**Hand-over after visit: claw scissors for a pet-shop chain**

The customer wants small scissors for owners who trim the claws of cats, rabbits, birds and small dogs at home. The animal struggles, so owners need to place the cut exactly and finish it in one squeeze. What they sell now lets the claw slide forward and then folds it.

Volume is 200,000 a year. It is a cheap household article, and price decides the order.

What they ask for:

- Takes a claw of 3 mm with the scissors open no more than 35 degrees.
- A tough claw needs about 150 N at the blades. That should take no more than 35 N from thumb and finger.
- Each finger opening at least 23 x 14 mm, comfortable and not slippery when damp.
- Shut, it drops into their existing pack pocket: 100 x 62 x 8 mm.
- No more than 25 g.
- 5,000 cuts without anyone adjusting or tightening it.
- People will try it on cage wire. A hard squeeze of 150 N on the loops, on something that doesn't give, shouldn't bend it for good.
- Nothing that can stab the animal, and no live edge within reach when shut.
- Gets rinsed, wiped with disinfectant and put away damp. No rust.

It mates with no other equipment, and the customer named no standard.

Our works and regular suppliers are the usual ones for household metal and plastic goods: moulding in one or more materials, die casting, presswork, turning, wire and spring forming, cold heading, heat treatment, grinding, polishing, plating, printing, assembly and packing, plus catalogue hardware.

**Design reasoning**

**What the claw and the hand ask for**

Three load cases come out of the brief. A normal cut is 150 N at the edges. I allow 40 N at the loops as the most a cut ever takes, a little above the 35 N target. The abuse case is 150 N at the loops with wire between the blades. The third is sideways: a claw tries to wedge the blades apart, and if they part, it folds instead of shearing.

I put the pivot at the origin, with the tips towards +Y. The pack allows 100 mm. A finger loop centred 56 mm behind the pivot and a cut 8.3 mm in front of it give a ratio of 56 / 8.3, about 6.7. A 150 N cut then takes 150 x 8.3 / 56 = 22 N, plus about 2 N of pivot friction. Moving the cut out to 14 mm would show more of the claw, but takes 38 N before friction, so it loses. So does a loop 4 mm nearer the pivot: with the claw at the far end of the edge and the fingers right at the front of the loops, it takes about 37 N.

**Keeping the claw from sliding out**

Straight edges are the simplest. Around a 3 mm claw at 8.3 mm they stand about 20 degrees apart, so only friction above tan 10° = 0.18 holds the claw. Damp horn on polished steel can't be relied on for that. I give each blade a hollow instead, about 7.7 mm long and 2.7 mm deep, with a blunt tip of 3.2 mm radius hooking over its front. The claw goes in through the window between the two hollows. At half the opening angle, 13.5 degrees, each edge has moved 8.3 x sin 13.5° - 0.45 x cos 13.5° = 1.5 mm off the centreline. So 3 mm passes at about 27 degrees, and at that angle the hooked tips are less than 0.1 mm apart in front of the claw. They would just meet there if the hollow's corners were left sharp, but those are bare when the scissors are open, so the die rounds them by 0.5 mm.

Only the middle 4.4 mm of the hollow is ground sharp, at 45 degrees, on the outer face. The inner face stays flat to slide on its mate. Shut, each edge passes the centreline by 0.45 mm, so they overlap by 0.9 mm and each lies against the other blade.

**Steel in front, plastic round the fingers**

All-steel scissors would save two mouldings. But with a loop stamped from 1.8 mm strip, 35 N on 15 mm of finger presses at 1.3 MPa, against 0.4 MPa on a 6 mm wide loop. Steel handles 6 mm thick weigh about 760 mm² x 6 mm x 0.0079 g/mm³ = 36 g each, over the limit for the whole tool. So each half is a short blade with a tang buried in a plastic handle.

The blade is stainless 420, 1.8 mm thick, hardened to about 54 HRC. Its weakest section is the shank just in front of the handle, 4.6 mm wide. With 40 N at the loop, and the fingers 6 mm behind its middle, the stress is 40 x 50.5 / (1.8 x 4.6² / 6), about 320 MPa, which is comfortable. With 150 N on wire it is about 1,190 MPa, and this steel starts to yield at some 1,450. A shank of 3.6 mm would do for claws, but reaches 1,950 MPa on wire. Strip of 2 mm only brings that down to 1,750 MPa, cuts the plastic over the tang's face from 1.2 to 1.0 mm and adds steel. The wider shank needs a wider nose on the handle, to keep about 1 mm of plastic beside it.

The tang runs about 19 mm into the handle and flares in one arc to nearly 10 mm near its end, where plastic fills a 2.5 mm hole. With 150 N at the back of the loop, the moment about the tang's middle is 150 x 40 = 6,000 N·mm. Spread over 19 x 1.8 mm, that and the direct load press on the plastic at about 60 MPa. Glass-filled PP bears that, at a short-term strength of some 80 MPa with 30% glass; I take the 30% grade, which also stiffens the loop.

The tang lies to one side of the handle's middle plane, with the blade's sliding face on that plane. So two like halves, one turned over, have their handles level, and one set of tools makes both. The necks touch at a small step 41 mm behind the pivot, which is the closing stop. Wear of 0.1 mm there moves an edge by only 0.1 x 8.3 / 41 = 0.02 mm. Behind the step the loops stand 0.9 to 1.4 mm apart, so a shut squeeze goes into the stop first.

Inside each loop is a soft TPE liner, thick at the ends and on the side that the finger presses to cut, thin on the outer side. The pressed side has 17 grooves for damp fingers. The liner bonds to the PP and sits over a rib inside the loop, which keys it and stiffens the loop.

**A pivot nobody has to tighten**

A plain rivet set straight on the blades is cheapest, but its grip depends on the last hundredth of setting, and wear turns it into a gap. A screw can work loose, and then needs the adjusting that the brief rules out. I use a shoulder rivet with disc springs: the tail is set on a washer that lies on the shoulder, so the setting force goes into the shoulder, and its length fixes the spring load.

A headed shoulder scatters by 0.1 mm either way. The longest would let the blades part at 30 N of side thrust, which a hard cut may give, so the shoulder is coined to within 0.05 mm after heading. One 6.35 x 3.18 x 0.33 disc has 0.51 - 0.33 = 0.18 mm of travel, and even 0.05 mm can take half its load. Three in series have 0.54 mm. Fitted at 0.41 mm each, they press with 118 N and have 0.24 mm left before they are flat. Three also suits the ends of the stack: the wide edge of the first disc rests on the blade, clear of the hole, and the narrow edge of the last rests on the 5 mm washer. With two, a 6.35 mm edge would overhang that washer, or a narrow edge would sit on the rim of the hole.

**Making 400,000 halves**

Blades are pierced and blanked from strip, hardened, barrel polished, ground and passivated. One plunge of a leaning coned wheel makes the bevel, which is why it runs out towards the ends of the hollow. Each blade then stands in the mould while its handle is shot round the tang. That asks for a parting at mid-thickness, sides that lean in towards both faces, and a shank that the mould can shut on. I gate at the loop's far end, so no stub can hold the necks off their stop. The liner is a second shot, with its grooves running along the pull. The rivet is cold headed from 304 wire, and its shoulder coined to length. The discs and an M2 washer are bought.

To assemble: stand the rivet head down, drop on one half, oil it, drop on the other half turned over, then the three discs in alternate directions and the washer. The discs stand 0.3 mm above the shoulder at first, so the riveter presses the washer down while it spreads the stem.

**Check against the brief**

- 3 mm claw within 35 degrees: met, about 27.
- 150 N cut for 35 N: met by estimate. With the fingers at mid-loop it takes 24 N at mid-edge, and about 31 N with the claw at the far end of the sharp edge and the stiffest spring stack. With the fingers also right at the front of the loops, that worst case takes 37 x 46 / 50 = 34 N, where loops 4 mm further forward would take the 37 N. Without friction that is 150 x 10.5 / 50 = 31.5 N, which leaves 3.5 N for it. Friction is a guess in that, so it is to be measured on first samples. If it takes more, the loops have to go further back, where the pocket has 9 mm to spare, and the shank's sum has to be done again.
- Finger openings: met, 26 x 16 mm.
- Pack pocket: met, 91 x 55 x 6.9 mm. The rivet's tail stands 0.9 mm above the handles.
- 25 g: met by estimate, about 19 g.
- Comfort and grip when damp: to be tested.
- 5,000 cuts without adjustment: to be tested.
- 150 N on wire: missed. The shanks hold, at about 1,190 MPa. By estimate, the knit line at the root of a loop's outer bar may crack from some 80 N; that is to be tested. The bar has to be deeper there, and how deep takes a sum of the loop as a frame at 150 N, before that test. With the fingers at the back of the loops the rivet sees about 1,270 N, 190 MPa in shear, and may take a set. It needs harder wire; trials have to show that the stem still spreads.
- No live edge when shut: met. No stabbing: met at the 3.2 mm round tips; the hollows' corners, bare when open and rounded by only 0.5 mm, are to be tested.
- Rust: to be tested. Hardened 420 is the piece to watch. The same test has to show that disinfectant leaves the liner and its bond sound.
- Price: not costed. Three discs and a washer are more than a cheap pair usually carries, and price decides the order, so the costing at 200,000 a year has to come before release.

Other weak spots remain. I estimate that the springs hold the blades together up to 47 N of side thrust at the edges, or about 38 N with the longest shoulder, where a single disc would keep only 47 x 0.05 / 0.10 = 24 N. A hard cut may give 15 to 30 N, so the worst unit has little margin. The strip's own scatter comes on top, so the thrust is to be tested with the thinnest blades. A sideways pull of 8 to 10 N on a loop also parts them. How hard owners pull sideways has to be measured before release; if it is more than that, the springs must be stiffer. Pivot play is 0.10 mm, and more where the pierced hole runs large. The handle's gate feeds the thick neck through the thin loop, so first shots need checking for sink, and for strength where the melt knits over the tang and at the root of the outer bar. Nothing limits opening until 141 degrees, where a blade's back meets the other handle; forcing it there would bend a shank, but only from about 150 x 1,450 / 1,190 = 183 N, and spreading fingers give far less.

**Not yet fit for cage wire**

The model that follows doesn't have the deeper outer bar or the harder rivet wire yet. Both hold up its release.

design.py (build123d, millimetres) builds the pieces and their assembly, and ends with product, the parts list, where each made piece names the folder of its shop programs. Its other words: bodies: what moves as one, the first standing still; joins: how the copies of a body hold; joints: a tree, each at 0 in the pose drawn; holds_by: the pair that keeps a setting, or hand, or load; flexible: thin and springy; stops: copies that meet at the end of a range; order: each copy with the way it comes from, and how far; show: about six seconds of the product at work; stands: false if it is held, hung or bolted down; set: formed after fitting; yearly: how many are made in a year; spec: the ratings, loads, sizes and flows of such a product.

FILE: design.py
"""Claw scissors for cats and small pets: two like halves, one turned over, on one rivet."""
from functools import cache
from itertools import accumulate, pairwise
from math import dist, radians, sqrt, tan

from build123d import *

# Each piece but the springs and the washer has its origin on the pivot, in the plane where the blades slide; +Y runs to the tip.

# Blade
BLADE_T = 1.8
PIVOT_D = 3
TIP, TIP_R = (-0.3, 12.1), 3.2
HEEL, HEEL_R = (-4.1, -5.1), 0.6
THROAT, THROAT_R = (1, -11.2), 6.2  # the hollow behind the heel ends here, on the shank
SHOULDER = (3.6, 3)
NOTCH, NOTCH_RADII = (9, 8.3), (8.3, 5.4)  # an oval hollow
NOTCH_ENDS, NOTCH_END_R = [(2.9, 12), (3.5, 4.3)], 0.5  # its corners are bare when open, so the die rounds them
EDGE, BEVEL = (0.45, NOTCH[1]), 45  # the deepest point of the cutting edge, and its angle; the bevel runs out toward the notch's ends
WHEEL_D, WHEEL_TAPER, WHEEL_PAST = 6, 30, 1  # the bevel is a leaning cone: its small end, its half angle, and how far it passes the edge
LEAN = 90 - BEVEL - WHEEL_TAPER
WHEEL = Pos(EDGE) * Rot(0, -LEAN, 0) * Pos(WHEEL_D / 2 + WHEEL_PAST * tan(radians(WHEEL_TAPER)), 0, -WHEEL_PAST)
SHANK = (5.9, -12.5)  # the shank's outer edge enters the handle here
TANG, TANG_R = [(1.4, -14.5), (1.4, -31.5), (12, -31.5)], 1.5  # it flares from the shank in one arc
ROOT_R = 25  # the load peaks at the tang's root, so neither edge has a kink there
ANCHOR, ANCHOR_D = (5.4, -27.6), 2.5  # the handle's plastic locks through this hole

# Handle: its outline at the parting
HANDLE_T = 6  # the faces are drawn without their fine matt grain
NOSE = (0.15, -13.6)  # the neck's straight inner edge begins here
STOP, RELIEF, LOOP_END = (0, -41), (0.7, -43.4), (0.45, -62)  # the necks meet at the stop; the loops back each other only in a hard squeeze
FLANK = [(1.4, -70.4), (4, -74.3), (8.5, -75.9), (16, -73), (22.6, -66), (27, -56), (26.5, -46), (21.5, -39), (14.5, -32.5),
         (10.4, -23), (8.8, -17.5), (8.3, -15), (7.2, -13.2), (5.4, -12.2), (2, -11.7), (0.7, -12.2)]
SIDE = [(0, 0), (1.2, 0.1), (2.2, 0.3), (2.8, 0.7), (HANDLE_T / 2, 1.1)]  # height, and how far the barrelled side leans in

# Liner: a point of its seam with the handle, and the point of the finger hole across from it
LINER = [((2.6, -59), (6.4, -59)), ((2.9, -66), (6.7, -64)), ((4.3, -71), (7.8, -67.2)), ((8.5, -73.3), (10.6, -68.8)),
         ((15.9, -70), (15, -67.7)), ((22, -62), (20.8, -61.6)), ((24.6, -53), (23.2, -53)), ((21.3, -44), (20.5, -45.2)),
         ((16, -39.7), (16.8, -42.7)), ((11, -38.1), (13.3, -42.4)), ((6.4, -40), (9.9, -43.6)), ((4.1, -44), (7.9, -46)),
         ((3, -50), (6.8, -50.5))]
SEAM = [seam for seam, _ in LINER]
CROWN = [(0, 1), (1.4, 0.9), (2.5, 0.64), (HANDLE_T / 2, 0.3)]  # height, and share of the way from seam to hole
KEY = [1.8, 1.9, 2.2, 3, 1.6, 0.55, 0.6, 0.7, 2, 3, 2.6, 2.3, 2.1]  # height of the handle's rib under each of those points
KEY_SIDE = [(0, 1), (1.4, 0.92), (2.25, 0.48), (2.35, 0.05), (HANDLE_T / 2, 0)]  # it keys the liner and stiffens the loop
GROOVES, GROOVE_PITCH, FIRST_GROOVE = 17, 1.45, -44
GROOVE_W, FLOOR_R, RIB_R = 0.6, 0.25, 0.3
GROOVE_R, GROOVE_RUN = 3, 1.3  # a groove's floor curves so from face to face, and ends round this far behind its middle
PAD, PAD_R = (5.5, -59), 60  # the floors of the grooves lie on this arc

# Pivot: a shoulder rivet. Its tail is set on a washer that lies on the shoulder, so the shoulder's length fixes the springs' load
HEAD_D, HEAD_H, HEAD_RIM = 5.2, 1, 0.3
SHANK_D = PIVOT_D - 0.1
SPRING_D, SPRING_BORE, SPRING_T, SPRING_FREE = 6.35, 3.18, 0.33, 0.51  # a 1/4 x 1/8 inch disc spring
SPRINGS = 3  # in series on the rear blade, facing each way in turn; their travel takes up the scatter of the shoulder
SPRING_FITTED, SPRING_N = 0.41, 118  # each is pressed a little over half its cone, and holds the blades together
WASHER_D, WASHER_BORE, WASHER_T = 5, 2.2, 0.3  # ISO 7089 M2
STEM_D, TAIL_D, TAIL_H = WASHER_BORE - 0.1, 3.2, 0.6  # the solid stem is spread to a low head
WASHER_SEAT = -BLADE_T - SPRINGS * SPRING_FITTED
DISCS = [f"Disc spring-{n + 1}" for n in range(SPRINGS)]
TAIL_SEAT = WASHER_SEAT - WASHER_T

PIVOT_HEIGHT = -min(y for _, y in FLANK)
HAND = 150  # newtons, the hardest squeeze on the loops
OPEN = 141  # degrees, until the back of each blade meets the other handle


@cache
def blade_outline():
    """The blade as it is blanked, without its holes."""
    with BuildSketch() as outline:
        with BuildLine():
            tip = CenterArc(TIP, TIP_R, -20, 200)  # it runs on into the hollow
            Line(tip @ 1, HEEL)
            RadiusArc(HEEL, THROAT, THROAT_R)
            Polyline(THROAT, *TANG)
            TangentArc(SHANK, TANG[-1], tangent=Vector(SHANK) - Vector(SHOULDER))
            Polyline(SHANK, SHOULDER, tip @ 0)
        make_face()
        fillet(outline.vertices().sort_by_distance(HEEL)[0], HEEL_R)
        fillet(outline.vertices().sort_by_distance(TANG[0])[0], ROOT_R)
        fillet([outline.vertices().sort_by_distance(corner)[0] for corner in TANG[1:]], TANG_R)
        with Locations(NOTCH):
            Ellipse(*NOTCH_RADII, mode=Mode.SUBTRACT)
    return outline.sketch


@cache
def make_blade():
    with BuildPart() as blade:
        extrude(blade_outline(), BLADE_T)
        fillet([blade.edges().filter_by(Axis.Z).sort_by_distance(corner)[0] for corner in NOTCH_ENDS], NOTCH_END_R)
        with BuildSketch(WHEEL):
            Circle(WHEEL_D / 2)
        extrude(amount=WHEEL_D, taper=-WHEEL_TAPER, mode=Mode.SUBTRACT)
        Hole(PIVOT_D / 2)
        with Locations(ANCHOR):
            Hole(ANCHOR_D / 2)
    return blade.part


def inward(points, by):
    """The points of an anticlockwise outline, moved in square to it."""
    ring = Edge.make_spline([Vector(p) for p in points], periodic=True)
    return [tuple(Vector(p) + ring.tangent_at(Vector(p)).rotate(Axis.Z, 90) * by)[:2] for p in points]


def ovals(profile, depths):
    """Sections of the finger loop from face to face, each standing in from the seam by its share of the depths."""
    steps = [0, *accumulate(dist(a, b) for a, b in pairwise(SEAM + SEAM[:1]))]
    sections = []
    for height, share in sorted({(side * height, share) for height, share in profile for side in (-1, 1)}):
        points = [Vector(*seam, height) + (Vector(hole) - Vector(seam)).normalized() * depth * share
                  for (seam, hole), depth in zip(LINER, depths)]
        sections.append(Face(Wire([Edge.make_spline(points, [Vector(0, -1)] * 2, periodic=True, parameters=steps, scale=False)])))
    return sections


@cache
def loop_opening():
    """The room in the handle's loop, narrowest at the parting."""
    with BuildPart() as opening:
        loft(ovals(KEY_SIDE, KEY), ruled=True)
    return opening.part


def handle_section(height, inset):
    nose, stop, relief, end = ((x + inset, y) for x, y in (NOSE, STOP, RELIEF, LOOP_END))
    flank = inward([LOOP_END, *FLANK, NOSE, STOP], inset)[1:-2]
    with BuildSketch(Plane.XY.offset(height)) as section:
        with BuildLine():
            neck, wall = Line(nose, stop), Line(relief, end)
            Spline(stop, relief, tangents=(neck % 1, wall % 0))
            Spline(end, *flank, nose, tangents=(wall % 1, neck % 0), tangent_scalars=(1, 1))
        make_face()
    return section.sketch.face()


@cache
def handle_body():
    """The handle without the room for its tang."""
    sections = [handle_section(*level) for level in SIDE]
    with BuildPart() as body:
        loft(sections)
        mirror(about=Plane.XY)
        add(loop_opening(), mode=Mode.SUBTRACT)
    return body.part


@cache
def make_handle():
    with BuildPart() as handle:
        add(handle_body())
        add(make_blade(), mode=Mode.SUBTRACT)  # the tang lies off the middle, so both handles are in one plane
    return handle.part


@cache
def make_liner():
    rows = [FIRST_GROOVE - k * GROOVE_PITCH for k in range(GROOVES)]
    with BuildPart() as groove:
        with BuildSketch(Plane.XZ):
            with Locations((-GROOVE_RUN, 0)):
                Rectangle(HANDLE_T, 2 * HANDLE_T, align=(Align.MIN, Align.CENTER))
            with Locations((-GROOVE_R, 0)):
                Circle(GROOVE_R, mode=Mode.SUBTRACT)
        extrude(amount=GROOVE_W / 2, both=True)
        fillet(groove.edges(), FLOOR_R)
    with BuildPart() as liner:
        add(loop_opening())
        loft(ovals(CROWN, [dist(*row) for row in LINER]), mode=Mode.SUBTRACT)
        with Locations([(PAD[0] + PAD_R - sqrt(PAD_R**2 - (y - PAD[1]) ** 2), y) for y in rows]):
            add(groove.part, mode=Mode.SUBTRACT)
        crown = max(liner.faces(), key=lambda face: len(face.inner_wires()))
        fillet([edge for lip in crown.inner_wires() for edge in lip.edges()], RIB_R)
    return liner.part


def make_rivet():
    top, bottom = (0, BLADE_T + HEAD_H), (0, TAIL_SEAT - TAIL_H)
    with BuildPart() as rivet:
        with BuildSketch(Plane.XZ):
            with BuildLine():
                dome = TangentArc(top, (HEAD_D / 2, BLADE_T + HEAD_RIM), tangent=(1, 0))
                tail = TangentArc(bottom, (TAIL_D / 2, TAIL_SEAT - TAIL_H / 2), tangent=(1, 0))
                Polyline(dome @ 1, (HEAD_D / 2, BLADE_T), (SHANK_D / 2, BLADE_T), (SHANK_D / 2, WASHER_SEAT),
                         (STEM_D / 2, WASHER_SEAT), (STEM_D / 2, TAIL_SEAT), (TAIL_D / 2, TAIL_SEAT), tail @ 1)
                Line(bottom, top)
            make_face()
        revolve(axis=Axis.Z)
    return rivet.part


def make_disc_spring():
    """Unloaded, so each stands in the blade, or in the disc before it, by as much as it is pressed; the last bears on the washer."""
    with BuildPart() as spring:
        with BuildSketch(Plane.XZ):
            Polygon((SPRING_D / 2, 0), (SPRING_D / 2, SPRING_T), (SPRING_BORE / 2, SPRING_FREE),
                    (SPRING_BORE / 2, SPRING_FREE - SPRING_T), align=None)
        revolve(axis=Axis.Z)
    return spring.part


def make_washer():
    with BuildPart() as washer:
        with BuildSketch():
            Circle(WASHER_D / 2)
            Circle(WASHER_BORE / 2, mode=Mode.SUBTRACT)
        extrude(amount=WASHER_T)
    return washer.part


if __name__ == "__main__":
    front = Location((0, 0, PIVOT_HEIGHT), (90, 0, 0))
    rear = front * Rot(0, 180, 0)
    disc = Pos(0, 0, -SPRING_FREE / 2) * make_disc_spring()
    assembly = Compound(children=[
        front * make_blade(),  # Blade-1
        rear * make_blade(),  # Blade-2
        front * make_handle(),  # Handle-1
        rear * make_handle(),  # Handle-2
        front * make_liner(),  # Liner-1
        rear * make_liner(),  # Liner-2
        front * make_rivet(),  # Rivet-1
        *[rear * Pos(0, 0, BLADE_T + (n + 1) * SPRING_FITTED - SPRING_FREE / 2) * Rot(180 * n, 0, 0) * disc for n in range(SPRINGS)],  # Disc spring
        front * Pos(0, 0, TAIL_SEAT) * make_washer(),  # Washer-1
    ])

product = {
    "name": "Pet claw scissors",
    "yearly": 200000,
    "pieces": {
        "Blade": {"folder": "blade", "material": "stainless steel 420", "finish": "stainless steel"},
        "Handle": {"folder": "handle", "material": "PP-GF30", "finish": "black plastic"},
        "Liner": {"folder": "liner", "material": "TPE", "finish": "#fcae1e plastic"},
        "Rivet": {"folder": "rivet", "material": "stainless steel 304", "finish": "stainless steel", "set": True},
        "Disc spring": {"bought": f"disc spring {SPRING_D} x {SPRING_BORE} x {SPRING_T}, {SPRING_FREE} high unloaded, {SPRING_N} N as fitted",
                        "material": "stainless spring steel 301", "finish": "stainless steel", "grams": 0.06, "flexible": True},
        "Washer": {"bought": "ISO7089 M2", "finish": "stainless steel"},
    },
    # rivet, springs and washer turn with whichever blade drags more
    "bodies": {"rear half": ["Blade-2", "Handle-2", "Liner-2"], "front half": ["Blade-1", "Handle-1", "Liner-1", "Rivet-1", *DISCS, "Washer-1"]},
    "joins": [
        *[[f"Handle-{n}", f"Blade-{n}", "overmould"] for n in (1, 2)],
        *[[f"Liner-{n}", f"Handle-{n}", "overmould"] for n in (1, 2)],
        ["Rivet-1", "Washer-1", "stake"],
    ],
    "joints": [{"name": "open", "type": "hinge", "on": "rear half", "moves": "front half", "at": [0, 0, PIVOT_HEIGHT],
                "axis": [0, -1, 0], "range": [0, OPEN], "holds_by": ["Disc spring-1", "Blade-2"]}],
    "stops": [{"joint": "open", "at": 0, "between": ["Handle-1", "Handle-2"]},
              {"joint": "open", "at": OPEN, "between": ["Blade-1", "Handle-2"]}],
    "order": [
        # handle and liner aren't pushed on: each is moulded in place, round what is there
        *[{"group": f"half {n}", "steps": [{"put": [f"Blade-{n}"]},
                                           {"put": [f"Handle-{n}"], "from": [0, 0, -1], "travel": 25},
                                           {"put": [f"Liner-{n}"], "from": [0, -1, 0], "travel": 10}]} for n in (1, 2)],
        # the rivet stands head down in the anvil; the rest is oiled and dropped over its stem, which is then set
        {"put": ["Rivet-1"]},
        *[{"put": [copy], "from": [0, 1, 0], "travel": 15} for copy in ("@half 1", "@half 2", *DISCS, "Washer-1")],
    ],
    "show": [{"move": {"open": 35}, "seconds": 1.2}, {"move": {"open": 0}, "seconds": 0.6},
             {"move": {"open": 75}, "seconds": 1.6}, {"move": {"open": 30}, "seconds": 1.4}, {"move": {"open": 0}, "seconds": 0.6}],
    "stands": False,  # it is held in the hand
    # a claw gives at 40 N, and a harder squeeze goes into the stop; on wire, which doesn't give, the loops' outer bars may crack from 80 N
    "spec": {"size": [55, 7, 91], "loads": [{"joint": "open", "newtons": HAND}]},
}
